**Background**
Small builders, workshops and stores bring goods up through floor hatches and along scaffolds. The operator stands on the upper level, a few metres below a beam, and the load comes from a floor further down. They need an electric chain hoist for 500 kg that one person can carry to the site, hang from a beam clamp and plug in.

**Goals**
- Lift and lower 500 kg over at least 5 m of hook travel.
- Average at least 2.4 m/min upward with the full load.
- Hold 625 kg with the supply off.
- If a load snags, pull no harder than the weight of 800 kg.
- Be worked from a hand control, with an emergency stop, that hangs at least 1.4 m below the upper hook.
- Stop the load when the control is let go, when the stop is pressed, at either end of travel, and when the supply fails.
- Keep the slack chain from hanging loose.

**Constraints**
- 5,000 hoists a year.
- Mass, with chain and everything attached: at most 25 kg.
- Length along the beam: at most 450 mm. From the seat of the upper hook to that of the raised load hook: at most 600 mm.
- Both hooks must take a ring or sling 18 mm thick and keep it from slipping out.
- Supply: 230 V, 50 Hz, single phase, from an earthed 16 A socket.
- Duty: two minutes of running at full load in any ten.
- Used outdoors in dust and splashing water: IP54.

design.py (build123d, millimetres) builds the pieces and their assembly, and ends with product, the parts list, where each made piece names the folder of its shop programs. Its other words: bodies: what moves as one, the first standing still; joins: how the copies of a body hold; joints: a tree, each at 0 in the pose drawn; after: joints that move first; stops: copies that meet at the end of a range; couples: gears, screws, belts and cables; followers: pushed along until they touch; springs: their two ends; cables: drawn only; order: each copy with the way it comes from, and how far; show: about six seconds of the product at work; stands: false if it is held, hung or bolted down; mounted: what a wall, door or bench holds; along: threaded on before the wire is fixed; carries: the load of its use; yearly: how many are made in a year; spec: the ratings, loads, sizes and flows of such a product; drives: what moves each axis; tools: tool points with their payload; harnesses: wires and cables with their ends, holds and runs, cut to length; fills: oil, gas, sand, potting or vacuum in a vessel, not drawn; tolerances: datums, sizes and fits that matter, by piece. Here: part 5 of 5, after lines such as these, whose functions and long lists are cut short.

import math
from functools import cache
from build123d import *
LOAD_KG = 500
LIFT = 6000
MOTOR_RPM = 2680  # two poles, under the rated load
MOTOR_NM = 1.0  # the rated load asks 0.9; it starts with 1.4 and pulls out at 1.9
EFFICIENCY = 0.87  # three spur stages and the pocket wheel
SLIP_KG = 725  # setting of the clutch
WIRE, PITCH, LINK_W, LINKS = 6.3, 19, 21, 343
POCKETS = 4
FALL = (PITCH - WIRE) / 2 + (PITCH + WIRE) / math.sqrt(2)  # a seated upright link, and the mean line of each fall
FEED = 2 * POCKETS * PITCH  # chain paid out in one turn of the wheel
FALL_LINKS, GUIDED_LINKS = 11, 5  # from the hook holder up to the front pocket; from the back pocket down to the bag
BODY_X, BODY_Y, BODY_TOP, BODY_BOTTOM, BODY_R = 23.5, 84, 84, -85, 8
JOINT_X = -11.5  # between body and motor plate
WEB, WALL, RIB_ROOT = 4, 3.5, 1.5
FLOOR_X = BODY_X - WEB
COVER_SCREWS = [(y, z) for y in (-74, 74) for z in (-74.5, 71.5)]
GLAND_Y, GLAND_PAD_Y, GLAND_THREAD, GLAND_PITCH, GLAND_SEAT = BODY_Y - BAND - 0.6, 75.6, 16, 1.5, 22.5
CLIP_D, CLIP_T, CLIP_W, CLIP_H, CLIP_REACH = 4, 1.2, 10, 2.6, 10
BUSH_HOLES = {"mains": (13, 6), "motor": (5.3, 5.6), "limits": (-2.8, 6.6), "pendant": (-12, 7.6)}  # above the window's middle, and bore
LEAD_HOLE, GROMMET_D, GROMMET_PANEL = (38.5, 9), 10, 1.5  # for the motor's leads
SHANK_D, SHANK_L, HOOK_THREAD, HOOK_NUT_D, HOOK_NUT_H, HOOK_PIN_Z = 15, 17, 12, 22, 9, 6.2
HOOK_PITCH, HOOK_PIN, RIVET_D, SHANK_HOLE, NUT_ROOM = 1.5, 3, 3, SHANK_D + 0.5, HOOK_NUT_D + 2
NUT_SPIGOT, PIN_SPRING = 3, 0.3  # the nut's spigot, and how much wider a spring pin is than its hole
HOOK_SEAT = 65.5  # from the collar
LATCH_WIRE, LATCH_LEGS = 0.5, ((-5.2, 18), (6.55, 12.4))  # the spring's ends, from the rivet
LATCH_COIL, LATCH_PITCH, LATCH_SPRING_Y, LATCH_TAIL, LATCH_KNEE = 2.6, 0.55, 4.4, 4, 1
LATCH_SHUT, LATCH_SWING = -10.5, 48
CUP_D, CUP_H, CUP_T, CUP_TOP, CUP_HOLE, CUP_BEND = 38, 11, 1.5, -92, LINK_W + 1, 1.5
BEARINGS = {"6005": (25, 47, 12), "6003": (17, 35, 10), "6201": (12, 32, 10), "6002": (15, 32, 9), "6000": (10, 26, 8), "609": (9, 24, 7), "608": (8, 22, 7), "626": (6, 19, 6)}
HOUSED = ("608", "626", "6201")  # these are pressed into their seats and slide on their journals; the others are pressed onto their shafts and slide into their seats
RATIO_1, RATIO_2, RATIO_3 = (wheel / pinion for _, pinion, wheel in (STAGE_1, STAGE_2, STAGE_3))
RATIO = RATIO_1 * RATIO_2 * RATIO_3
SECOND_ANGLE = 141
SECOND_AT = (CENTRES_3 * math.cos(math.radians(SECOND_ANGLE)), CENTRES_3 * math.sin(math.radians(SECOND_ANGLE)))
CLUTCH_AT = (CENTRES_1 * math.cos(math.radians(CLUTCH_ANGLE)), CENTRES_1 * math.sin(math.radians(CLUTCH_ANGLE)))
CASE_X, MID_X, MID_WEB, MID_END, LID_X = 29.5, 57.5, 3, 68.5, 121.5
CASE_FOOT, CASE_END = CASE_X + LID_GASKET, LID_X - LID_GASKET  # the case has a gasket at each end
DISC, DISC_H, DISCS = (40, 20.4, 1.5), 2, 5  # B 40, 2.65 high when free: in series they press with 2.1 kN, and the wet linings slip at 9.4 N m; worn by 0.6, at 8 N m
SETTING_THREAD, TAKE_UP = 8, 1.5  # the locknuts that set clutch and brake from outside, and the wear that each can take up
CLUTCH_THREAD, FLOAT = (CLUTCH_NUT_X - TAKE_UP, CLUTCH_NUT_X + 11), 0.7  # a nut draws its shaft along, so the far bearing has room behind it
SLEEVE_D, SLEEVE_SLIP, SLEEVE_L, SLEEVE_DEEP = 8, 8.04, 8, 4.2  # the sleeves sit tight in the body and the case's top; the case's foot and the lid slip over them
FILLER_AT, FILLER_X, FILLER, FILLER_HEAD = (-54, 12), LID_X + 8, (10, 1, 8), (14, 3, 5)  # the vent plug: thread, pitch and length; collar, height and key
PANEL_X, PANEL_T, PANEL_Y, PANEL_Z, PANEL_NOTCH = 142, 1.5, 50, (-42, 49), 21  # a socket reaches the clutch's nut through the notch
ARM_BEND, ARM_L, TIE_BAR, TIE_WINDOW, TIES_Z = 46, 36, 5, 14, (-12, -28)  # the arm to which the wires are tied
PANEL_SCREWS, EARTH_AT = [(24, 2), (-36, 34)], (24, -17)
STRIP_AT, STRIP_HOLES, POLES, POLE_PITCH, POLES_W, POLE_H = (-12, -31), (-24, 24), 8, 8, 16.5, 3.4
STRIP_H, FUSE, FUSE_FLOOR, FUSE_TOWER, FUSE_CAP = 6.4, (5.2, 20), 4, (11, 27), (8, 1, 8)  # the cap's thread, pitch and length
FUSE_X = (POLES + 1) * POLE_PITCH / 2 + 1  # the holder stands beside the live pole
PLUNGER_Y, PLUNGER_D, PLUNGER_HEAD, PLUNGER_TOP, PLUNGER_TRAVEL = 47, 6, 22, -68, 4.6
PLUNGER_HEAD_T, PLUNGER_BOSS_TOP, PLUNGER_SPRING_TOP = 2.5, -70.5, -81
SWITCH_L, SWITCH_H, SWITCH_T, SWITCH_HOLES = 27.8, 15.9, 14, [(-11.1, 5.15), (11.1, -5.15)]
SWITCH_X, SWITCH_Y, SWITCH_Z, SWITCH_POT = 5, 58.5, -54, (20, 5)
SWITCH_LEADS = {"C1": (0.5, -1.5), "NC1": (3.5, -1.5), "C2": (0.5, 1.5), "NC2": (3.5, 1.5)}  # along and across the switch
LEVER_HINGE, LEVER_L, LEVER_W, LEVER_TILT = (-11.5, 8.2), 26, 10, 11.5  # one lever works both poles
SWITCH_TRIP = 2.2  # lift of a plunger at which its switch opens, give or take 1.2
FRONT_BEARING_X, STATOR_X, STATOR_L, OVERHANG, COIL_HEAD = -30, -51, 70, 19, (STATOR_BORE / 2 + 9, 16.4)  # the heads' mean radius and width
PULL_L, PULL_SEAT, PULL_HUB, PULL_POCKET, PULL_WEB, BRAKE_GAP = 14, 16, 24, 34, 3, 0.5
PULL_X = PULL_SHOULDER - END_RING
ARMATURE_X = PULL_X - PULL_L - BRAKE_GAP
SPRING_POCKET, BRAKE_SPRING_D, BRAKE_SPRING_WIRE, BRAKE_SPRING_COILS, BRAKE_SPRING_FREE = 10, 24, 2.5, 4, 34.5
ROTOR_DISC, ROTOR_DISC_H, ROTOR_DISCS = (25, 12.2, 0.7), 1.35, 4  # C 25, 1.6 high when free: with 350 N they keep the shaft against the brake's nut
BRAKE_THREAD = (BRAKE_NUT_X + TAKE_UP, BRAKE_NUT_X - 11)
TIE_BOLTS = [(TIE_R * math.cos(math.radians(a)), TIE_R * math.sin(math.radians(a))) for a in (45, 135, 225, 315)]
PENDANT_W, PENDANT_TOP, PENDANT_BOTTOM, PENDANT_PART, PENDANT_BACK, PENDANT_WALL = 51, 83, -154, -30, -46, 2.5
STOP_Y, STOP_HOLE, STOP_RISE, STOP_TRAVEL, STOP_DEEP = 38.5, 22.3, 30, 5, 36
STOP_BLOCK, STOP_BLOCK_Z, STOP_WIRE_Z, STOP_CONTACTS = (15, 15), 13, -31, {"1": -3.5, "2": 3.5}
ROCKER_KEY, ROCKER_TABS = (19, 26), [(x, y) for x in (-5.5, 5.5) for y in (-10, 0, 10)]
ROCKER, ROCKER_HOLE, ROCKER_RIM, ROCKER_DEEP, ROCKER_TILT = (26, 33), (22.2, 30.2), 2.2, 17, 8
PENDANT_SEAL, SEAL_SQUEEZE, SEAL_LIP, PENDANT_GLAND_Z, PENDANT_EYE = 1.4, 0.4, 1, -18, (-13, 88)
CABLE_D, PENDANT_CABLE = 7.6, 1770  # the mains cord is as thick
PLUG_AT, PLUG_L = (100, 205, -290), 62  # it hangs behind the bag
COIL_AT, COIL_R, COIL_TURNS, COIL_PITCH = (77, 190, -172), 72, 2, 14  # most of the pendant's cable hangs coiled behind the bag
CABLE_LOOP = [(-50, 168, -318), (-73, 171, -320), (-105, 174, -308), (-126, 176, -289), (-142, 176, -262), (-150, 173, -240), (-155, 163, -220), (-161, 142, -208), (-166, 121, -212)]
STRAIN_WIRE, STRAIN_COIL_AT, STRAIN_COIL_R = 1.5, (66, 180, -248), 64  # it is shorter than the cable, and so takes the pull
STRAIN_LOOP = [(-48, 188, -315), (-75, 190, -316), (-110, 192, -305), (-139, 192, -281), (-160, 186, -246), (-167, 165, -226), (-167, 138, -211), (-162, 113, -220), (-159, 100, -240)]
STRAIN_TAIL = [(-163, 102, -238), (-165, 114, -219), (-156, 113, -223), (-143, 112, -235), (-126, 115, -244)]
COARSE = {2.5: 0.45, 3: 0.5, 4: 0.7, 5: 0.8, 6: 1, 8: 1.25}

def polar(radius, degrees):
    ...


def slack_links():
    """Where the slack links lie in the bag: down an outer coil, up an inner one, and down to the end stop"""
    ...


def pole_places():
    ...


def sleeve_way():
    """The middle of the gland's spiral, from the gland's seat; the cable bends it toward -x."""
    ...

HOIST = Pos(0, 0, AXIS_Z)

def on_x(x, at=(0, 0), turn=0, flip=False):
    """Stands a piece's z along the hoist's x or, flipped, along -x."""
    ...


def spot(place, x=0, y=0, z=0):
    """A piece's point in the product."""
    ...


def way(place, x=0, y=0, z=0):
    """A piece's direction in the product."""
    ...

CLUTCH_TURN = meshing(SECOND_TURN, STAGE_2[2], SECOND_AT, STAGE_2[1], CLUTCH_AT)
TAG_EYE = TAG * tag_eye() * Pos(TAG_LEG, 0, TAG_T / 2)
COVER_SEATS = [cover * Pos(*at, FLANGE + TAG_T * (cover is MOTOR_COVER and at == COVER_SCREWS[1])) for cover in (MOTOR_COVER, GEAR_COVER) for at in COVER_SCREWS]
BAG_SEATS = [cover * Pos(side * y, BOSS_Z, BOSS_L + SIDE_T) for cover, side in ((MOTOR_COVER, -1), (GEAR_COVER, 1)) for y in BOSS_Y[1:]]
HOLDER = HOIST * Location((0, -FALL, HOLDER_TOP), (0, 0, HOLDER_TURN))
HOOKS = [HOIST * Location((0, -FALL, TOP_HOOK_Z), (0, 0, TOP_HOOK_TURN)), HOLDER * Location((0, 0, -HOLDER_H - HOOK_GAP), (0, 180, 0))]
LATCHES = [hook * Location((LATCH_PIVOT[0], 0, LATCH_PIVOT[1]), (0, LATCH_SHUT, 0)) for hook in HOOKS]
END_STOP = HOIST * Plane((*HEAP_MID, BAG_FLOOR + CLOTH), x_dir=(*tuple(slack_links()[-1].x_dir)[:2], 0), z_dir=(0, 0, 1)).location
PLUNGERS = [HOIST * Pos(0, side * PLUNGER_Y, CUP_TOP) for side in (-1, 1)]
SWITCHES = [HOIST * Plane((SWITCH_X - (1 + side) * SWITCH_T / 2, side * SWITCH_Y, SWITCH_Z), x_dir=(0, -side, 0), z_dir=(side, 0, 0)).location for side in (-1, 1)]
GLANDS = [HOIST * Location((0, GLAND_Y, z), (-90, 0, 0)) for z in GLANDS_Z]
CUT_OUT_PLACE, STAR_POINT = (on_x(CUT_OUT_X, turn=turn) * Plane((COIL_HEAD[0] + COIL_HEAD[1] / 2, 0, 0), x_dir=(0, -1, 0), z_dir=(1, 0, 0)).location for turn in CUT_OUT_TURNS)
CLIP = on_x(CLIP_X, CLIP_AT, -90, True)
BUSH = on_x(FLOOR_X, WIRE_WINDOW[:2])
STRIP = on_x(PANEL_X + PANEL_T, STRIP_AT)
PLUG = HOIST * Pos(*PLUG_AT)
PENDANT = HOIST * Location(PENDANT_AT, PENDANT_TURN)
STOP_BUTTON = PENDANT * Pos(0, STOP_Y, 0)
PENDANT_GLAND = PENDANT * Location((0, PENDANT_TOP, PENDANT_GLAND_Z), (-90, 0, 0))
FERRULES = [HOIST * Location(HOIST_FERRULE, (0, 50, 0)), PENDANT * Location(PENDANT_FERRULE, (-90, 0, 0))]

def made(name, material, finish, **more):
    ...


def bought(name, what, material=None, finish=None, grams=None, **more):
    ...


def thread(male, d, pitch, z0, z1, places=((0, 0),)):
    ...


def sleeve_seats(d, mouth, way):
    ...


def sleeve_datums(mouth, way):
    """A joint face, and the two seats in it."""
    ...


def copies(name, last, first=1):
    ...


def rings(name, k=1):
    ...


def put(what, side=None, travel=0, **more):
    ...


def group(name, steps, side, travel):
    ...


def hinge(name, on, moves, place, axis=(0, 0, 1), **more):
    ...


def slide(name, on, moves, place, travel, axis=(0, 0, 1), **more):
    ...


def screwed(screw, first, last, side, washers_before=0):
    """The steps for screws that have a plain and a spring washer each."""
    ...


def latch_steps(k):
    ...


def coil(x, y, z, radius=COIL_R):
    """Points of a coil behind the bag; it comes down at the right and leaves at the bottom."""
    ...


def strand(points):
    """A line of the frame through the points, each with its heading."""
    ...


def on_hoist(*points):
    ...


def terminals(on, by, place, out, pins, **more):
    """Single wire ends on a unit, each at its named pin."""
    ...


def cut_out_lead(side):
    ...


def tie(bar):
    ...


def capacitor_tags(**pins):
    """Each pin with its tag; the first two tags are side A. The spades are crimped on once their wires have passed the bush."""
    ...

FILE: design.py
def bush_hole(name):
    return {"by": "Wire bush-1", "at": spot(BUSH, 0, BUSH_HOLES[name][0], WEB / 2), "along": list(RIGHT)}


def poles(side, nets):
    return terminals("Terminal strip-1", "ferrule", STRIP, (0, side, 0), {net: (pole_places()[STRIP_POLES.index(net)], side * POLES_W / 2, POLE_H) for net in nets})


LEFT, RIGHT, FRONT, BACK, BELOW, ABOVE = (-1, 0, 0), (1, 0, 0), (0, -1, 0), (0, 1, 0), (0, 0, -1), (0, 0, 1)
BLACK, BLUE, ORANGE = "#1b1b1d paint", "#2d2796 paint", "#d6933a plastic"
CHAIN = "hoist load chain 6.3 x 19, grade T, 6.5 m"
LINK_GRAMS = 16.5
V3 = "sealed lever microswitch with leads, V3 holes, 2-pole, normally closed, IP67, lever 26 mm, 10 A 480 V"
STOP_UNIT = "emergency stop button 22 mm, 40 mm head, twist release, 2 NC, 10 A 500 V, short body, IP65 with its panel seal"
ROCKER_UNIT = "snap-in motor-reversing rocker switch 33 x 26, 2-pole, momentary on-off-on with an anti-plugging stop at off, 10 A 500 V, IP65 with its panel seal"
STRIP_UNIT = "terminal strip, 8 poles, 2.5 mm2, 10 A 500 V, with a bridge between poles 5 and 6 and a fuse holder in its live pole"
THRUST_UNIT = "thrust ball bearing 51102, 15 x 28 x 9"
SEATS = [("6005", 1, "Body", "Pocket wheel"), ("6005", 2, "Motor plate", "Pocket wheel"), ("6002", 1, "Body", "Second shaft"), ("6002", 2, "Gear case", "Second shaft"),
         ("609", 1, "Gear case", "Clutch shaft"), ("608", 1, "Gear lid", "Clutch shaft"), ("6000", 1, "Gear case", "Pinion shaft"), ("626", 1, "Gear lid", "Pinion shaft"),
         ("6003", 1, "Motor plate", "Motor shaft"), ("6201", 1, "End shield", "Motor shaft")]
inner_rings = lambda *shafts: [rings(name, k)[1] for name, k, _, shaft in SEATS if shaft in shafts]
STRIP_POLES, AMPS = ("UP", "DOWN", "CU", "CD", "U2", "U2B", "N", "L"), 2.4  # U2 and U2B are bridged
CORES = {"UP": ("black", "rocker.1a"), "DOWN": ("grey", "rocker.1b"), "CU": ("white", "rocker.2a"), "CD": ("orange", "rocker.2b"),
         "U2": ("yellow", "stop in.2"), "L": ("brown", "stop in.1")}  # of the pendant's cable: colour, and end in the pendant
SLEEVE_END = PENDANT_GLAND * Plane(sleeve_way() @ 1, z_dir=sleeve_way() % 1).location
CORE_ENDS = {"supply": STRIP_POLES[:2], "loop": STRIP_POLES[2:5], "fuse": STRIP_POLES[-1:]}  # as the pendant's cores part under the strip
WHEEL_NM = MOTOR_NM * RATIO * EFFICIENCY
TO_TURN = 360 / FEED

product = {
    "name": "Electric chain hoist, 500 kg",
    "yearly": 5000,
    "pieces": {
        **made("Body", "aluminium A380", BLACK),
        **made("Motor plate", "aluminium A380", BLACK, **thread(False, 5, COARSE[5], -BODY_X, JOINT_X, TIE_BOLTS + COVER_SCREWS)),
        **made("Motor cover", "aluminium A380", BLUE),
        **made("Gear cover", "aluminium A380", BLUE),
        **made("Cover gasket", "foam", "black rubber"),
        **made("Wire bush", "rubber EPDM", "black rubber"),
        **made("Rating label", "PET", "#cdb012 plastic"),
        **made("Chain guide half", "ductile iron", "blackened steel"),
        **made("Stripper", "steel C45", "blackened steel"),
        **made("Pocket wheel", "case-hardening steel 20MnCr5", "steel"),
        **made("Output gear", "case-hardening steel 16MnCr5", "steel"),
        **made("Second shaft", "case-hardening steel 16MnCr5", "steel"),
        **made("Second gear", "case-hardening steel 16MnCr5", "steel"),
        **made("Clutch shaft", "case-hardening steel 16MnCr5", "steel", **thread(True, SETTING_THREAD, COARSE[SETTING_THREAD], *CLUTCH_THREAD)),
        **made("Clutch hub", "steel C45", "steel"),
        **made("Clutch collar", "steel C45", "steel"),
        **made("Clutch bush", "bronze CuSn12", "bronze"),
        **made("Pressure plate", "steel C45", "steel"),
        **made("First gear", "case-hardening steel 16MnCr5", "steel"),
        **made("Pinion shaft", "case-hardening steel 16MnCr5", "steel"),
        **made("Gear case", "aluminium A380", "aluminium"),
        **made("Lid gasket", "rubber NBR", "black rubber"),
        **made("Gear lid", "aluminium A380", "aluminium"),
        **made("Motor frame", "aluminium 6063-T6", "aluminium"),
        **made("Stator core", "electrical steel M400-50A", "steel"),
        **made("Stator winding", "copper winding", "copper"),
        **made("Motor shaft", "steel C45", "steel", **thread(True, SETTING_THREAD, COARSE[SETTING_THREAD], *BRAKE_THREAD)),
        **made("Rotor core", "electrical steel M400-50A", "steel"),
        **made("Rotor cage", "aluminium A380", "aluminium"),
        **made("Pull rotor", "mild steel S235", "zinc steel"),
        **made("Brake armature", "mild steel S235", "zinc steel"),
        **made("Brake spring", "spring steel", "blackened steel"),
        **made("End shield", "cast iron", "cast iron"),
        **made("Fan", "PA6-GF30", "black plastic"),
        **made("Plunger", "cold-heading steel C10C", "zinc steel"),
        **made("Plunger spring", "stainless steel 304", "stainless steel"),
        **made("Electrics plate", "galvanised steel DX51D", "zinc steel"),
        **made("Hanger", "cast steel", BLACK),
        **made("Hook", "alloy steel 42CrMo4", BLACK, **thread(True, HOOK_THREAD, HOOK_PITCH, -SHANK_L - HOOK_NUT_H, NUT_SPIGOT - SHANK_L)),
        **made("Hook nut", "steel C45", "blackened steel", **thread(False, HOOK_THREAD, HOOK_PITCH, -HOOK_NUT_H, NUT_SPIGOT)),
        **made("Latch", "steel DC01", BLACK),
        **made("Latch spring", "spring steel", "blackened steel", flexible=True),
        **made("Holder half", "steel C45", BLACK),
        **made("Buffer spring", "spring steel", "zinc steel"),
        **made("Buffer cup", "steel DC01", "zinc steel"),
        **made("End stop", "steel C45", "zinc steel"),
        **made("Chain bag", "fabric", "black fabric"),
        **made("Bag front", "fabric", "black fabric"),
        **made("Bag back", "fabric", "black fabric"),
        **made("Hem band", "fabric", "black fabric"),
        **made("Bag frame", "mild steel S235", BLACK),
        **made("Hem strip", "steel DC01", "zinc steel"),
        **made("Side plate", "steel DC01", "zinc steel"),
        **made("Wire tag", "mild steel S235", "zinc steel"),
        **made("Pendant case", "ABS V0", ORANGE),
        **made("Pendant back", "ABS V0", ORANGE),
        **made("Pendant seal", "rubber EPDM", "black rubber"),
        # Hook fall, load chain and slack chain are one length of chain
        **bought("Hook fall", CHAIN, "alloy steel", "blackened steel", FALL_LINKS * LINK_GRAMS),
        **bought("Load chain", CHAIN, "alloy steel", "blackened steel", (POCKETS + 1 + GUIDED_LINKS) * LINK_GRAMS),
        **bought("Slack chain", CHAIN, "alloy steel", "blackened steel", len(slack_links()) * LINK_GRAMS),
        # The bearings are sealed on both sides; balls and seals are drawn as part of the outer ring
        **{f"Bearing {name} {side} ring": {"bought": f"BEARING {name}"} for name in BEARINGS for side in ("outer", "inner")},
        **bought("Thrust bearing housing washer", THRUST_UNIT, "bearing steel 100Cr6", "steel", 8.9),
        **bought("Thrust bearing balls", THRUST_UNIT, "bearing steel 100Cr6", "steel", 6),
        **bought("Thrust bearing shaft washer", THRUST_UNIT, "bearing steel 100Cr6", "steel", 9.1),
        **bought("Lip seal", "shaft seal 10 x 16 x 4", "rubber NBR", "black rubber", 1),
        **bought("Wheel circlip", "shaft circlip DIN 471 20 x 1.2, groove 19 x 1.3", "spring steel", "blackened steel", 1.3, flexible=True),
        **bought("Circlip", "shaft circlip DIN 471 12 x 1, groove 11.5 x 1.1", "spring steel", "blackened steel", 0.5, flexible=True),
        **bought("Clutch key", "parallel key DIN6885 A 3 x 3 x 16, steel C45", "steel C45", "steel", 1.1),
        **bought("Brake key", "parallel key DIN6885 A 5 x 5 x 12, steel C45", "steel C45", "steel", 2.2),
        **bought("Pinion circlip", "shaft circlip DIN 471 10 x 1, groove 9.6 x 1.1", "spring steel", "blackened steel", 0.4, flexible=True),
        **bought("Disc spring", "disc spring DIN 2093 B 40, pressed to 2 high", "spring steel", "blackened steel", 11),
        **bought("Rotor disc spring", "disc spring DIN 2093 C 25, pressed to 1.35 high", "spring steel", "blackened steel", 2.1),
        **bought("Clutch lining", "paper-based wet friction disc, grooved and ground, 48 x 24.4 x 1.5, friction 0.12 in oil", "phenolic laminate", "brown plastic", 2.7),
        **bought("Brake lining", "moulded friction lining ring, ground, 90 x 72 x 3, friction 0.4", "bakelite", "brown plastic", 12),
        **bought("Clutch spacer", "steel spacer ring 8.2 x 12 x 2", "steel C45", "steel", 0.9),
        **bought("Vent plug", "gearbox vent plug M10 x 1, hexagon socket 5, with valve and seal ring", "mild steel S235", "zinc steel", 7.3, **thread(True, *FILLER[:2], -FILLER[2], 0)),
        **bought("Dowel sleeve", "hollow dowel 8 x 5.5 x 8", "steel C45", "steel", 1.7),
        **bought("Hook pin", "slotted spring pin ISO 8752 3 x 20, heavy duty, 6.32 kN", "spring steel", "blackened steel", 0.7, flexible=True),
        **bought("Stator pin", "slotted spring pin ISO 8752 3 x 8, heavy duty, 6.32 kN", "spring steel", "blackened steel", 0.3, flexible=True),
        **bought("Hanger bolt", "ISO4762 M8x75", finish="zinc steel"),
        **bought("Latch rivet", "RIVET 3x12", finish=BLACK),
        **bought("Limit switch", V3, "PBT", "black plastic", 10),
        **bought("Limit switch lever", V3, "stainless steel 304", "stainless steel", 0.6),
        **bought("Capacitor", "motor run capacitor 20 uF 500 V with built-in 470 kOhm discharge resistor, 40 x 70, tags, M8 stud", "PP", "white plastic", 104, **thread(True, 8, 1.25, -10, 0)),
        **bought("Thermal cut-out", "bimetal thermal protector KSD9700, 130 C, normally closed, 5 A 250 V, with leads", "PBT", "white plastic", 1),
        **bought("Terminal strip", STRIP_UNIT, "PA6", "white plastic", 22, **thread(False, *FUSE_CAP[:2], FUSE_TOWER[1] - FUSE_CAP[2] - 1, FUSE_TOWER[1], [(FUSE_X, 0)])),
        **bought("Fuse cap", STRIP_UNIT, "PA6", "white plastic", 1, **thread(True, *FUSE_CAP[:2], -FUSE_CAP[2], 0)),
        **bought("Fuse", "ceramic cartridge fuse 5 x 20, slow, 4 A 250 V", "ceramic steatite", "steel", 1),
        **bought("Gland", "nylon cable gland M16 x 1.5, tightened on a 7.6 mm cable", "PA6", "black plastic", 6.4, **thread(True, GLAND_THREAD, GLAND_PITCH, -7, 0)),
        **bought("Spiral gland", "cable gland M16 x 1.5 with bend spiral, cable 4.5 to 10 mm, nylon, IP68", "PA6", "black plastic", 11, **thread(True, GLAND_THREAD, GLAND_PITCH, -7, 0)),
        **bought("Gland nut", "gland locknut M16 x 1.5, nylon", "PA6", "black plastic", 1.3, **thread(False, GLAND_THREAD, GLAND_PITCH, 0, 4)),
        **bought("Lead grommet", "push-in rubber grommet for a 10 mm hole, 10 x 7, 1.5 mm panel", "rubber", "black rubber", 0.7),
        **bought("Wire clip", "nylon P-clip 4 mm, 10 wide, M4, black", "PA6", "black plastic", 0.55, flexible=True),
        **bought("Earth lock washer", "spring lock washer M4, DIN 127 B, 4.1 x 7.6 x 0.9", "zinc steel", "zinc steel", 0.2),
        **bought("Spring washer", "spring lock washer M5, DIN 127 B, 5.1 x 9.2 x 1.2", "zinc steel", "zinc steel", 0.36),
        **bought("Nylon washer", "nylon washer DIN 125, 3.7 x 7 x 0.5", "PA6", "white plastic", 0.02),
        **bought("Wire ferrule", "aluminium rope ferrule for 1.5 mm wire", "aluminium", "aluminium", 0.4),
        **bought("Mains plug", "European mains plug CEE 7/7, 16 A 250 V", "PVC", "black plastic", 50),
        **bought("Stop button", STOP_UNIT, "PA6", "black plastic", 24, **thread(True, 22, 1.5, -STOP_BLOCK_Z, -0.5)),
        **bought("Stop button head", STOP_UNIT, "PA6", "#d0303f plastic", 14),
        **bought("Stop button nut", STOP_UNIT, "PA6", "black plastic", 4, **thread(False, 22, 1.5, -6, 0)),
        **bought("Rocker switch", ROCKER_UNIT, "PA6", "black plastic", 14),
        **bought("Rocker", ROCKER_UNIT, "PA6", "black plastic", 3),
        **{name: {"bought": what} for name, what in {
            "Guide dowel": "ISO2338 5x32", "Lid screw": "ISO4762 M4x16", "Clutch nut": "ISO7040 M8", "Brake nut": "ISO7040 M8", "Brake washer": "ISO7089 M8",
            "Dowel": "ISO2338 5x16", "Body screw": "ISO4762 M6x20", "Guide screw": "ISO4762 M5x35", "Case screw": "ISO4762 M5x110", "Tie rod": "ROD M5x150", "Tie nut": "ISO7040 M5",
            "Clip screw": "ISO7045 M4x10", "E-clip": "DIN6799 5", "Switch screw": "ISO7045 M3x20", "Plate screw": "ISO7045 M4x8", "Earth screw": "ISO7045 M4x10",
            "Strip screw": "ISO7045 M2.5x12", "Strip nut": "ISO4032 M2.5", "Capacitor nut": "ISO4032 M8", "Washer": "ISO7089 M5", "Cover screw": "ISO7045 M5x16",
            "Hanger nut": "ISO7040 M8", "Holder bolt": "ISO4017 M8x30", "Holder nut": "ISO7040 M8", "End stop screw": "ISO4762 M6x25", "End stop nut": "ISO7040 M6",
            "Hem screw": "ISO7045 M5x16", "Hem nut": "ISO7040 M5", "Pendant screw": "TAPPING 3.5x13"}.items()},
    },
    "tolerances": {  # each pair of seats is bored in one set-up with its joint face
        "Body": {"features": sleeve_seats(SLEEVE_D, CASE_X, -1)},
        "Gear case": {"datums": sleeve_datums(CASE_FOOT, 1), "features": sleeve_seats(SLEEVE_SLIP, CASE_FOOT, 1) + sleeve_seats(SLEEVE_D, CASE_END, -1)},
        "Gear lid": {"datums": sleeve_datums(LID_X, 1), "features": sleeve_seats(SLEEVE_SLIP, LID_X, 1)},
    },
    "bodies": {
        "frame": ["Body-1"],  # with it the pendant and the plug, which hang free, and the slack chain with its stop and buffer, which leave the bag
        "wheel": ["Pocket wheel-1", "Lip seal-1", "Output gear-1", "Wheel circlip-1", *inner_rings("Pocket wheel")],
        "second shaft": ["Second shaft-1", "Second gear-1", "Circlip-1", *inner_rings("Second shaft")],
        # The first gear, its bush and the linings turn on the hub when the clutch slips
        "clutch shaft": ["Clutch shaft-1", "Clutch key-1", "Clutch hub-1", *copies("Clutch lining", 2), "First gear-1", "Clutch bush-1", "Pressure plate-1", *copies("Disc spring", DISCS),
                         "Clutch collar-1", "Clutch spacer-1", "Clutch nut-1", *inner_rings("Clutch shaft")],
        "pinion shaft": ["Pinion shaft-1", "Pinion circlip-1", *inner_rings("Pinion shaft")],
        "rotor": ["Motor shaft-1", "Rotor core-1", "Rotor cage-1", "Pull rotor-1", "Brake key-1", "Brake spring-1", "Fan-1", *copies("Rotor disc spring", ROTOR_DISCS),
                  "Brake washer-1", "Brake nut-1", *inner_rings("Motor shaft")],
        "armature": ["Brake armature-1", "Brake lining-1"],
        # The fall's links hinge, the buffer spring gives 60 mm under its cup, and the thrust balls roll at half the hook's speed
        "holder": [*copies("Holder half", 2), *copies("Holder bolt", 2), *copies("Holder nut", 2), "Thrust bearing housing washer-1", "Thrust bearing balls-1", "Hook fall-1",
                   "Buffer spring-1", "Buffer cup-1"],
        "top hook": ["Hook-1", "Hook nut-1", "Hook pin-1", "Latch rivet-1", "Latch spring-1"],
        "load hook": ["Hook-2", "Hook nut-2", "Hook pin-2", "Latch rivet-2", "Latch spring-2", "Thrust bearing shaft washer-1"],
        "top latch": ["Latch-1"], "load latch": ["Latch-2"],
        "upper plunger": ["Plunger-1", "E-clip-1"], "lower plunger": ["Plunger-2", "E-clip-2"],
        "upper lever": ["Limit switch lever-1"], "lower lever": ["Limit switch lever-2"],
        "rocker": ["Rocker-1"], "stop head": ["Stop button head-1"],
    },
    "joins": [  # screws, rods and nuts that have neither a spring washer nor a nylon ring are set with thread locker, which is not listed
        *[[rings(name, k)[0], f"{seat}-1", "press"] for name, k, seat, _ in SEATS if name in HOUSED],
        *[[rings(name, k)[1], f"{shaft}-1", "press"] for name, k, _, shaft in SEATS if name not in HOUSED],
        *[[dowel, "Body-1", "press"] for dowel in copies("Dowel", 2) + copies("Guide dowel", 2)],  # m6, drawn at the nominal size
        ["Lip seal-1", "Pocket wheel-1", "press"], ["Clutch bush-1", "First gear-1", "press"],
        ["Stator core-1", "Motor frame-1", "press"], ["Stator pin-1", "Motor frame-1", "press"], ["Stator pin-1", "Stator core-1", "press"],
        ["Stator winding-1", "Stator core-1", "glue"], ["Thermal cut-out-1", "Stator winding-1", "glue"],  # varnish, slot liners and lacing
        ["Rotor core-1", "Motor shaft-1", "press"], ["Rotor cage-1", "Rotor core-1", "overmould"], ["Pull rotor-1", "Motor shaft-1", "press"],
        ["Brake lining-1", "Brake armature-1", "glue"], ["Rating label-1", "Motor cover-1", "glue"],
        # The pin's ends lie in a slot of the castle nut; the rivet is set after fitting, and swells tight in the hook
        *[[f"{pin}-{k}", f"Hook-{k}", "press"] for pin in ("Hook pin", "Latch rivet") for k in (1, 2)],
        ["Buffer spring-1", "Holder half-1", "rests"], ["Buffer spring-1", "Holder half-2", "rests"], ["Buffer spring-2", "End stop-1", "rests"], ["End stop-1", "Chain bag-1", "rests"],
        ["Slack chain-1", "Load chain-1", "linked"], ["End stop screw-1", "Slack chain-1", "linked"],
        ["Thrust bearing housing washer-1", "Holder half-1", "rests"],
        *[[panel, onto, "sew"] for panel in ("Bag front-1", "Bag back-1") for onto in ("Chain bag-1", "Hem band-1")],
        ["Chain bag-1", "Hem band-1", "sew"], ["Rocker switch-1", "Pendant case-1", "snap"],
    ],
    "joints": [
        hinge("wheel", "frame", "wheel", on_x(0), range=[-PLUNGER_TRAVEL * TO_TURN, LIFT * TO_TURN]),  # the hook rises 10 mm more, as the buffer gives
        hinge("second shaft", "frame", "second shaft", on_x(0, SECOND_AT)),
        hinge("clutch shaft", "frame", "clutch shaft", on_x(0, CLUTCH_AT)),
        hinge("pinion shaft", "frame", "pinion shaft", on_x(0)),
        hinge("rotor", "frame", "rotor", on_x(0)),
        slide("brake", "rotor", "armature", on_x(ARMATURE_X), BRAKE_GAP),
        {"name": "lift", "type": "cord", "on": "frame", "moves": "holder", "at": spot(HOIST, y=-FALL), "axis": list(BELOW), "range": [-PLUNGER_TRAVEL, LIFT]},
        hinge("top swivel", "frame", "top hook", HOOKS[0]),
        hinge("load swivel", "holder", "load hook", HOOKS[1], after={"wheel": 2 * 360}),  # higher up it brushes the bag aside
        hinge("top latch", "top hook", "top latch", LATCHES[0], (0, 1, 0), range=[0, LATCH_SWING]),
        hinge("load latch", "load hook", "load latch", LATCHES[1], (0, 1, 0), range=[0, LATCH_SWING]),
        *[slide(f"{end} plunger", "frame", f"{end} plunger", place, PLUNGER_TRAVEL) for end, place in zip(("upper", "lower"), PLUNGERS)],
        *[hinge(f"{end} lever", "frame", f"{end} lever", place * Pos(*LEVER_HINGE, SWITCH_T / 2), (0, 0, -1), range=[0, LEVER_TILT]) for end, place in zip(("upper", "lower"), SWITCHES)],
        hinge("rocker", "frame", "rocker", PENDANT, (1, 0, 0), range=[-ROCKER_TILT, ROCKER_TILT]),
        slide("stop button", "frame", "stop head", STOP_BUTTON, STOP_TRAVEL, BELOW),  # it latches, and is twisted to release it
    ],
    "stops": [
        {"joint": "brake", "at": 0, "between": ["Brake lining-1", "End shield-1"]},
        {"joint": "brake", "at": BRAKE_GAP, "between": ["Brake armature-1", "Pull rotor-1"]},
        *[{"joint": f"{end} latch", "at": at, "between": [f"Latch-{k}", f"Hook-{k}"]} for k, end in ((1, "top"), (2, "load")) for at in (0, LATCH_SWING)],
        *[{"joint": f"{end} plunger", "at": at, "between": [f"{name}-{k}", "Body-1"]} for k, end in ((1, "upper"), (2, "lower")) for at, name in ((0, "E-clip"), (PLUNGER_TRAVEL, "Plunger"))],
    ],
    "couples": [
        {"follows": "lift", "drive": "wheel", "ratio": FEED / 360, "drum": "Pocket wheel-1", "between": ["Hook fall-1", "Pocket wheel-1"], "belt": "Load chain-1"},
        {"follows": "second shaft", "drive": "wheel", "ratio": -RATIO_3, "between": ["Second shaft-1", "Output gear-1"]},
        {"follows": "clutch shaft", "drive": "second shaft", "ratio": -RATIO_2, "between": ["Clutch shaft-1", "Second gear-1"]},
        {"follows": "pinion shaft", "drive": "clutch shaft", "ratio": -RATIO_1, "between": ["Pinion shaft-1", "First gear-1"]},
        {"follows": "rotor", "drive": "pinion shaft", "ratio": 1, "between": ["Motor shaft-1", "Pinion shaft-1"]},
    ],
    "followers": [
        {"joint": "upper plunger", "between": ["Plunger-1", "Buffer cup-1"], "toward": -1},  # the slack end's cup lifts the lower plunger likewise
        *[{"joint": f"{end} lever", "between": [f"Limit switch lever-{k}", f"Plunger-{k}"], "toward": -1} for k, end in ((1, "upper"), (2, "lower"))],
    ],
    "springs": [
        {"copy": "Brake spring-1", "from": ["armature", spot(on_x(ARMATURE_X - SPRING_POCKET))], "to": ["rotor", spot(on_x(PULL_X - PULL_WEB))]},
        *[{"copy": f"Plunger spring-{k}", "from": [f"{end} plunger", spot(place, z=PLUNGER_HEAD_T)], "to": ["frame", spot(place, z=PLUNGER_SPRING_TOP - CUP_TOP)]}
          for k, end, place in zip((1, 2), ("upper", "lower"), PLUNGERS)],
        *[{"copy": f"Latch spring-{k}", "from": [f"{end} hook", spot(place, LATCH_LEGS[1][0], 0, LATCH_LEGS[1][1])], "to": [f"{end} latch", spot(place, LATCH_LEGS[0][0], LATCH_SPRING_Y, LATCH_LEGS[0][1])]}
          for k, end, place in zip((1, 2), ("top", "load"), LATCHES)],
    ],
    # The peak is the torque at which the clutch slips.
    "drives": [{"joint": "wheel", "by": ["Stator winding-1", "Rotor core-1"], "rated": round(WHEEL_NM), "peak": round(SLIP_KG * 9.81 * FEED / (2000 * math.pi)),
                "speed": round(6 * MOTOR_RPM / RATIO), "brake": True}],
    "tools": [{"on": "Hook-2", "at": spot(HOOKS[1], z=HOOK_SEAT), "payload_kg": LOAD_KG}],
    "carries": [{"on": ["Hook-2"], "newtons": round(LOAD_KG * 9.81)}],
    "fills": [{"in": "Gear case-1", "of": "semi-fluid gear grease", "litres": 0.12}],
    # Supply: 230 V, 50 Hz, 2.4 A from the plug, by the 3 x 1 cord to the terminal strip, where live passes a slow 4 A fuse; its earth core has a screw of its own on the gear lid.
    # Stop button, rocker and limit switches have two poles each: the first breaks the supply, and the second the capacitor's loop, so that a sinking load can't
    # keep the motor excited. The stator's field, which frees the brake, then dies whichever of them opens. The capacitor, cut off from the windings, empties through its own resistor.
    # First poles: live passes the stop button, and the rocker sends it back as UP or DOWN; UP passes the front limit switch to U1, DOWN the rear one to U2.
    # Second poles: U2 passes the stop button, and the rocker sends it back as CU or CD; CU passes the front limit switch and CD the rear one, both to the capacitor's side B.
    # Motor: U1 from the capacitor's side A, U2 from the strip, neutral through the thermal cut-out to the star point. The fan is on the shaft.
    "cables": [
        {"d": WIRE, "finish": "blackened steel", "through": [["frame", spot(HOIST, y=-FALL), list(BELOW)], ["holder", spot(HOLDER), list(BELOW)]]},  # the chain as it is paid out
        {"d": STRAIN_WIRE, "finish": "zinc steel", "through": strand([  # the wire that carries the pendant: a loop through the tag, and one through the pendant's lug
            spot(FERRULES[0], y=0, x=-0.8, z=-6), spot(FERRULES[0], -0.8, 0, 4), *on_hoist((-33, 78, 80)), *[spot(TAG_EYE, 0, y, z) for y, z in ((6, -2), (1.2, -1), (0.5, 4))], spot(FERRULES[0], 0.8, 0, 4),
            spot(FERRULES[0], 0.8, 0, -5), *on_hoist((-47, 100, 30), (-30, 125, -60), (45, 150, -125), *coil(*STRAIN_COIL_AT, STRAIN_COIL_R), (45, 165, -316), *STRAIN_LOOP),
            spot(FERRULES[1], 0.8, 0, 5), spot(FERRULES[1], 0.8, 0, -5), spot(PENDANT, PENDANT_EYE[0], PENDANT_EYE[1] + 8, PENDANT_PART - 3), spot(PENDANT, *PENDANT_EYE, PENDANT_PART + 1.5),
            spot(PENDANT, PENDANT_EYE[0], PENDANT_EYE[1] + 8, PENDANT_PART + 5), spot(FERRULES[1], -0.8, 0, -5), spot(FERRULES[1], -0.8, 0, 5), *on_hoist(*STRAIN_TAIL)])},
    ],
    "harnesses": [
        {"name": "Star point", "after": "Thermal cut-out-1",
         "ends": {"cut-out": cut_out_lead(-1), "star": {"on": "Stator winding-1", "by": "lead", "at": spot(STAR_POINT), "out": way(STAR_POINT, -1, 0, 0.5)}},
         "runs": [["cut-out", 27, "star"]], "wires": [["STAR", "cut-out.1", "star.1", "0.75 mm2 white", AMPS]]},
        # The motor's leads are fed through the bush while the motor is held off the open body, and keep a loop for that
        {"name": "Motor leads", "after": "Dowel-2",
         "ends": {
             "motor": {"on": "Stator winding-1", "by": "lead", "at": spot(on_x(STATOR_X + OVERHANG, (37, 9))), "out": list(RIGHT), "row": list(ABOVE), "pitch": 2.4},
             "cut-out": cut_out_lead(1), "strip": poles(-1, ("U2B", "N")), "capacitor": capacitor_tags(A=0)},
         "holds": {"grommet": {"at": spot(on_x(-FLOOR_X - 1, LEAD_HOLE)), "along": [1, 0.2, 0.2]}, "bush": bush_hole("motor"),
                   "plate": {"at": spot(on_x(PANEL_X - 6, (54, 9))), "along": list(RIGHT)}},
         "runs": [["motor", 12, "grommet"], ["cut-out", 55, *on_hoist((-37, 29, 35), (-31, 38, 22), (-28, 39, 13)), "grommet"],
                  ["grommet", 105, *on_hoist((-12, 43, 18), (-12, 50, 34), (-12, 61, 26), (-10, 61, 8), (0, 59, 1)), "bush"], {"via": ["bush", 114, *on_hoist((60, 54, 2)), "plate"], "cover": "sleeve"},
                  ["plate", 130, *on_hoist((160, 42, 2), (168, 12, -18), (166, 4, -44), (156, 4, -53)), "strip"], ["plate", 50, "capacitor"]],
         "wires": [["U1", "capacitor.A", "motor.1", "0.75 mm2 red", AMPS], ["U2", "strip.U2B", "motor.2", "0.75 mm2 yellow", AMPS], ["N", "strip.N", "cut-out.1", "0.75 mm2 blue", AMPS]]},
        {"name": "Limit leads", "after": "Wire clip-1",
         "ends": {
             **{f"{end} limit": terminals(f"Limit switch-{k}", "lead", place, FRONT, {pin: (x, -SWITCH_H / 2 - SWITCH_POT[1], SWITCH_T / 2 + z) for pin, (x, z) in SWITCH_LEADS.items()})
                for k, end, place in zip((1, 2), ("upper", "lower"), SWITCHES)},
             "strip": poles(1, STRIP_POLES[:5]), "capacitor": capacitor_tags(A=1, B1=2, B2=3)},
         "holds": {"clip": {"by": "Wire clip-1", "at": spot(CLIP, -CLIP_REACH, 0, CLIP_T + CLIP_D / 2), "along": list(BACK)},
                   "branch": {"at": spot(on_x(9, (56, -9))), "along": [1, 0.4, 0]}, "bush": bush_hole("limits"), "plate": {"at": spot(on_x(PANEL_X - 6, (54, 0))), "along": list(RIGHT)}},
         "runs": [["lower limit", 41, "branch"], ["upper limit", 120, *on_hoist((-4, -53, 5), (-7, -38, 43)), "clip", 104, *on_hoist((-6, 36, 44), (2, 48, 10)), "branch"],
                  {"via": ["branch", 12, "bush", 114, *on_hoist((60, 54, -6)), "plate"], "cover": "sleeve"}, ["plate", 100, *on_hoist((152, 35, 4), (148, 0, 2)), "strip"], ["plate", 55, "capacitor"]],
         "wires": [["UP", "strip.UP", "upper limit.C1", "0.5 mm2 black", AMPS], ["U1", "upper limit.NC1", "capacitor.A", "0.5 mm2 red", AMPS],
                   ["CU", "strip.CU", "upper limit.C2", "0.5 mm2 white", AMPS], ["CB", "upper limit.NC2", "capacitor.B1", "0.5 mm2 grey", AMPS],
                   ["DOWN", "strip.DOWN", "lower limit.C1", "0.5 mm2 black", AMPS], ["U2", "lower limit.NC1", "strip.U2", "0.5 mm2 red", AMPS],
                   ["CD", "strip.CD", "lower limit.C2", "0.5 mm2 white", AMPS], ["CB", "lower limit.NC2", "capacitor.B2", "0.5 mm2 grey", AMPS]]},
        {"name": "Mains cord", "after": "Mains plug-1",
         "ends": {
             "plug": {"on": "Mains plug-1", "drawn": "Mains plug-1", "by": "mould", "at": spot(PLUG, z=PLUG_L), "out": list(ABOVE)},
             "jacket": {"by": "strip", "at": spot(GLANDS[1], z=-6), "along": list(FRONT)},
             "strip": poles(1, ("N", "L")),
             "earth": {"on": "Earth screw-1", "by": "ring M4", "at": spot(on_x(PANEL_X + PANEL_T, EARTH_AT)), "out": list(BACK), "row": list(RIGHT), "fitted_in_place": True}},
         "holds": {"gland": {"by": "Gland-2", "at": spot(GLANDS[1], z=15), "along": list(BACK)}, "bush": bush_hole("mains"), "tie": tie(0),
                   "plate": {"at": spot(on_x(PANEL_X + 2, (53, TIES_Z[0]))), "along": list(RIGHT)}},
         "runs": [["plug", 350, *on_hoist((90, 200, -130), (52, 178, -30), (12, 140, 18)), "gland", 21, "jacket"],
                  {"via": ["jacket", 40, *on_hoist((4, 61, 14)), "bush", 106, *on_hoist((60, 63, -4)), "tie", 28, "plate"], "cover": "sleeve"},
                  ["plate", 65, *on_hoist((158, 35, -6), (153, 18, -5)), "strip"], ["plate", 92, *on_hoist((166, 52, -15), (174, 54, -28), (161, 57, -33), (147, 52, -21)), "earth"]],
         "cables": [{"kind": "3x1 cable", "d": CABLE_D, "from": "plug", "to": "jacket", "cores": [["L", "1", "1", "brown", AMPS], ["N", "2", "2", "blue", AMPS], ["PE", "3", "3", "green-yellow", 0]]}],
         "wires": [["L", "jacket.1", "strip.L", "1 mm2 brown", AMPS], ["N", "jacket.2", "strip.N", "1 mm2 blue", AMPS], ["PE", "jacket.3", "earth.1", "1 mm2 green-yellow"]]},
        {"name": "Pendant cable", "after": "Rocker-1",
         "ends": {
             **{end: poles(-1, nets) for end, nets in CORE_ENDS.items()},
             "hoist jacket": {"by": "strip", "at": spot(GLANDS[0], z=-6), "along": list(FRONT)},
             "pendant jacket": {"by": "strip", "at": spot(PENDANT_GLAND, z=-5), "along": way(PENDANT, y=-1)},
             **{f"stop {name}": terminals("Stop button-1", "ferrule", STOP_BUTTON, (0, side, 0), {pin: (x, side * STOP_BLOCK[1] / 2, STOP_WIRE_Z) for pin, x in STOP_CONTACTS.items()})
                for name, side in (("in", 1), ("out", -1))},
             "rocker": terminals("Rocker switch-1", "solder", PENDANT, BELOW, {pin: (*at, -ROCKER_DEEP - 8) for pin, at in zip(("1a", "1", "1b", "2a", "2", "2b"), ROCKER_TABS)})},
         "holds": {"fork": {"at": spot(on_x(PANEL_X - 2, (6, -55))), "along": list(BACK)}, "branch": {"at": spot(on_x(PANEL_X + 3, (34, -50))), "along": list(BACK)}, "tie": tie(1), "bush": bush_hole("pendant"),
                   "hoist gland": {"by": "Gland-1", "at": spot(GLANDS[0], z=15), "along": list(BACK)},
                   "pendant gland": {"by": "Spiral gland-1", "at": spot(PENDANT_GLAND, z=15), "along": way(PENDANT, y=1)}},
         "runs": [["supply", 53, *on_hoist((141, -22, -56)), "fork", 29, "branch"], ["loop", 33, "fork"], ["fuse", 24, "branch"],
                  {"via": ["branch", 48, *on_hoist((136, 51, -35)), "tie", 101, *on_hoist((60, 57, -23)), "bush", 33, "hoist jacket"], "cover": "sleeve"},
                  ["hoist jacket", 21, "hoist gland", PENDANT_CABLE, *on_hoist((8, 130, -22), (42, 136, -80), *coil(*COIL_AT), (18, 170, -304), *CABLE_LOOP),
                   spot(SLEEVE_END, z=4), *[spot(PENDANT_GLAND, *(sleeve_way() @ at)) for at in (0.75, 0.5, 0.25, 0)], "pendant gland", 20, "pendant jacket"],
                  ["pendant jacket", 32, "stop in"], ["pendant jacket", 100, spot(PENDANT, 5, 58, -24), spot(PENDANT, 14, 38, -30), spot(PENDANT, 10, 18, -37), "rocker"], ["stop out", 33, "rocker"]],
         "cables": [{"kind": "6x0.75 cable", "d": CABLE_D, "from": "hoist jacket", "to": "pendant jacket", "cores": [[net, net, net, colour, AMPS] for net, (colour, _) in CORES.items()]}],
         "wires": [*[[net, f"hoist jacket.{net}", f"{end}.{net}", f"0.75 mm2 {CORES[net][0]}", AMPS] for end, nets in CORE_ENDS.items() for net in nets],
                   *[[net, f"pendant jacket.{net}", to, f"0.75 mm2 {colour}", AMPS] for net, (colour, to) in CORES.items()],
                   ["L1", "stop out.1", "rocker.1", "0.75 mm2 brown", AMPS], ["C1", "stop out.2", "rocker.2", "0.75 mm2 yellow", AMPS]]},
    ],
    "order": [
        # Each bearing is pressed by its tight ring alone, onto its shaft or into its seat, before the two meet
        put("Body-1"), put("Chain guide half-1", LEFT, 35),
        *group("pocket wheel", [put("Pocket wheel-1"), put(rings("6005"), RIGHT, 45), put(rings("6005", 2), LEFT, 15), put("Lip seal-1", LEFT, 8)], LEFT, 75),
        put("Stripper-1", BELOW, 80), put(copies("Guide dowel", 2), LEFT, 35), put("Chain guide half-2", LEFT, 35),
        put(copies("Guide screw", 2), LEFT, 45), put(copies("Plunger spring", 2), BELOW, 12), put(copies("Plunger", 2), BELOW, 25), put(copies("E-clip", 2), LEFT, 20),
        *[put([f"Limit switch-{k}", f"Limit switch lever-{k}"], LEFT, 25) for k in (1, 2)], put(copies("Switch screw", 4), LEFT, 30),
        put(copies("Gland", 2), BACK, 12), put("Wire bush-1", RIGHT, 10),
        *group("output stage", [put("Second shaft-1"), put(rings("6002"), LEFT, 12), put(rings("6002", 2), RIGHT, 32), put("Output gear-1", (0, *polar(-1, SECOND_ANGLE)), 15)], RIGHT, 40),
        put("Wheel circlip-1", RIGHT, 6), put(copies("Dowel sleeve", 2), RIGHT, 8), put("Lid gasket-2", RIGHT, 65), put("Gear case-1", RIGHT, 65),
        *group("pinion shaft", [put("Pinion shaft-1"), put(rings("6000"), RIGHT, 70), put("Pinion circlip-1", RIGHT, 62)], RIGHT, 170),
        *group("clutch shaft", [put("Clutch shaft-1"), put(rings("609"), LEFT, 10), put("Clutch key-1", way(on_x(0, CLUTCH_AT, CLUTCH_TURN), 1), 6)], RIGHT, 65),
        put("Second gear-1", RIGHT, 80), put("Circlip-1", RIGHT, 40), put("Clutch hub-1", RIGHT, 60), put("Clutch lining-1", RIGHT, 55),
        *group("first gear", [put("First gear-1"), put("Clutch bush-1", RIGHT, 12)], RIGHT, 55), put("Clutch lining-2", RIGHT, 42), put("Pressure plate-1", RIGHT, 42),
        *[put(disc, RIGHT, 36) for disc in copies("Disc spring", DISCS)], put("Clutch collar-1", RIGHT, 28), put(copies("Dowel sleeve", 4, 3), RIGHT, 8), put("Lid gasket-1", RIGHT, 25),
        *group("gear lid", [put("Gear lid-1"), put(rings("608"), LEFT, 10), put(rings("626"), LEFT, 10)], RIGHT, 25), put(copies("Case screw", 4), RIGHT, 115), put("Lid screw-1", RIGHT, 20),
        put("Vent plug-1", RIGHT, 10), put("Clutch spacer-1", RIGHT, 15), put("Clutch nut-1", RIGHT, 15),

        # Limit switches, mains cord and pendant are wired while the body is open
        *group("electrics", [put("Electrics plate-1"), put("Terminal strip-1", RIGHT, 10), put(copies("Strip screw", 2), RIGHT, 20), put(copies("Strip nut", 2), LEFT, 6),
                             put("Fuse-1", RIGHT, 25), put("Fuse cap-1", RIGHT, 10)], RIGHT, 10),
        put(copies("Plate screw", 2), RIGHT, 12), put("Earth lock washer-1", RIGHT, 5), put("Earth screw-1", RIGHT, 12),
        put("Capacitor-1", BACK, 14), put("Capacitor nut-1", FRONT, 12), put("Wire clip-1", LEFT, 15), put("Clip screw-1", LEFT, 20), put("Mains plug-1", BELOW, 20),
        put("Pendant case-1", BELOW, 20), put("Spiral gland-1", way(PENDANT, y=1), 10), put("Gland nut-1", path=[way(PENDANT, y=-6), way(PENDANT, z=-26)]),
        put(["Stop button-1", "Stop button head-1"], way(PENDANT, z=1), 45), put("Stop button nut-1", way(PENDANT, z=-1), 40), put(["Rocker switch-1", "Rocker-1"], way(PENDANT, z=1), 35),
        put("Pendant seal-1", way(PENDANT, z=-1), 5), put("Pendant back-1", way(PENDANT, z=-1), 22), put(copies("Nylon washer", 6), way(PENDANT, z=-1), 35), put(copies("Pendant screw", 6), way(PENDANT, z=-1), 45),
        put(copies("Dowel", 2), LEFT, 12),
        *group("motor", [
            put("Motor plate-1"), put("Lead grommet-1", LEFT, 8),
            # The frame is warmed to go over the core.
            *group("stator", [put("Stator core-1"), put("Stator winding-1", in_place="wound"), put("Thermal cut-out-1", way(CUT_OUT_PLACE, z=1), 8), put("Motor frame-1", LEFT, 120),
                              put("Stator pin-1", ABOVE, 16)], LEFT, 25),
            *group("rotor", [put("Rotor core-1"), put("Rotor cage-1", RIGHT, 60), put("Motor shaft-1", RIGHT, 145), put(rings("6003"), RIGHT, 15), put("Pull rotor-1", LEFT, 90), put("Brake spring-1", LEFT, 80),
                             put("Brake key-1", BACK, 8), *group("armature", [put("Brake armature-1"), put("Brake lining-1", LEFT, 6)], LEFT, 70),
                             *[put(disc, LEFT, 42) for disc in reversed(copies("Rotor disc spring", ROTOR_DISCS))]], LEFT, 125),
            *group("end shield", [put("End shield-1"), put(rings("6201"), LEFT, 12)], LEFT, 45), put(copies("Tie rod", 4), LEFT, 145), put(copies("Tie nut", 4), LEFT, 12),
            put("Fan-1", LEFT, 25), put("Brake washer-1", LEFT, 15), put("Brake nut-1", LEFT, 15)], LEFT, 45),
        put(copies("Body screw", 4), LEFT, 30),
        put("Motor cover-1", LEFT, 170), put("Wire tag-1", LEFT, 8), *screwed("Cover screw", 1, 4, LEFT), put("Rating label-1", FRONT, 10),
        put("Cover gasket-1", RIGHT, 170), put("Gear cover-1", RIGHT, 170), *screwed("Cover screw", 5, 8, RIGHT),
        *group("hanger", [put("Hanger-1"), *group("top hook", latch_steps(1), ABOVE, 30), put("Hook nut-1", BELOW, 14), put("Hook pin-1", way(HOOKS[0], y=-1), 40)], ABOVE, 35),
        put(copies("Hanger bolt", 2), RIGHT, 80), put(copies("Hanger nut", 2), LEFT, 18),
        put("Load chain-1", in_place="threaded"), put("Hook fall-1", in_place="threaded"),
        put("Buffer cup-1", BELOW, 140), put("Buffer spring-1", BELOW, 140), put("Holder half-1", way(HOLDER, 1), 20),
        *group("load hook", [*latch_steps(2), put(["Thrust bearing housing washer-1", "Thrust bearing balls-1", "Thrust bearing shaft washer-1"], ABOVE, 22), put("Hook nut-2", ABOVE, 12),
                             put("Hook pin-2", way(HOOKS[1], y=-1), 24)], way(HOLDER, -1), 20),
        put("Holder half-2", way(HOLDER, -1), 20), put(copies("Holder bolt", 2), way(HOLDER, 1), 42), put(copies("Holder nut", 2), way(HOLDER, -1), 16),
        *group("bag", [put("Chain bag-1"), put("Bag front-1", FRONT, 10), put("Bag back-1", BACK, 10), put("Hem band-1", ABOVE, 12), put("Bag frame-1", ABOVE, 22),
                       put("Hem strip-1", FRONT, 6), put("Hem strip-2", BACK, 6), put("Side plate-1", LEFT, 6), put("Side plate-2", RIGHT, 6),
                       *[step for first, last, side in ((1, 2, FRONT), (3, 4, BACK), (5, 7, LEFT), (8, 10, RIGHT)) for step in (
                           *screwed("Hem screw", first, last, side, len(COVER_SEATS + BAG_SEATS)), put(copies("Hem nut", last, first), [-v for v in side], 12))],
                       # Cup, spring and stop are threaded onto the chain's end and bolted before it is let into the bag
                       *group("slack end", [put("End stop-1"), put("End stop screw-1", way(END_STOP, 1), 36), put("End stop nut-1", way(END_STOP, -1), 12),
                                            put("Buffer spring-2", ABOVE, 10), put("Buffer cup-2", ABOVE, 15)], ABOVE, 260)],
               BELOW, 45), put("Slack chain-1", in_place="threaded"),
        put(copies("Wire ferrule", 2), BACK, 10), *screwed("Cover screw", 9, 10, LEFT), *screwed("Cover screw", 11, 12, RIGHT),
    ],
    "show": [
        {"move": {"rocker": ROCKER_TILT, "brake": BRAKE_GAP}, "seconds": 0.3},
        {"move": {"wheel": 200}, "seconds": 1.8, "steady": True},
        {"move": {"rocker": 0, "brake": 0}, "seconds": 0.2},
        {"move": {"load latch": LATCH_SWING, "load swivel": -35}, "seconds": 0.6},
        {"move": {"load latch": 0, "load swivel": 0}, "seconds": 0.5},
        {"move": {"rocker": -ROCKER_TILT, "brake": BRAKE_GAP}, "seconds": 0.3},
        {"move": {"wheel": -SWITCH_TRIP * TO_TURN}, "seconds": 1.9, "steady": True},
        {"move": {"rocker": 0, "brake": 0, "stop button": STOP_TRAVEL}, "seconds": 0.5},
    ],
    "stands": False,
    "mounted": ["Hook-1"],
    "spec": {
        "grams": 21000,  # with chain and bag
        "volts": 230, "watts": 540, "ip": 54,
        "mates": [["Pendant case-1", "22 hole"]],
        "work": [{"drive": "wheel", "by": "motor", "out": "lift", "travel": LIFT, "newtons": round(LOAD_KG * 9.81), "rated": round(1000 * WHEEL_NM)}],
        "loads": [{"on": "Hook-2", "newtons": round(LOAD_KG * 9.81), "way": list(BELOW), "at": spot(HOOKS[1], z=HOOK_SEAT)}],
    },
}
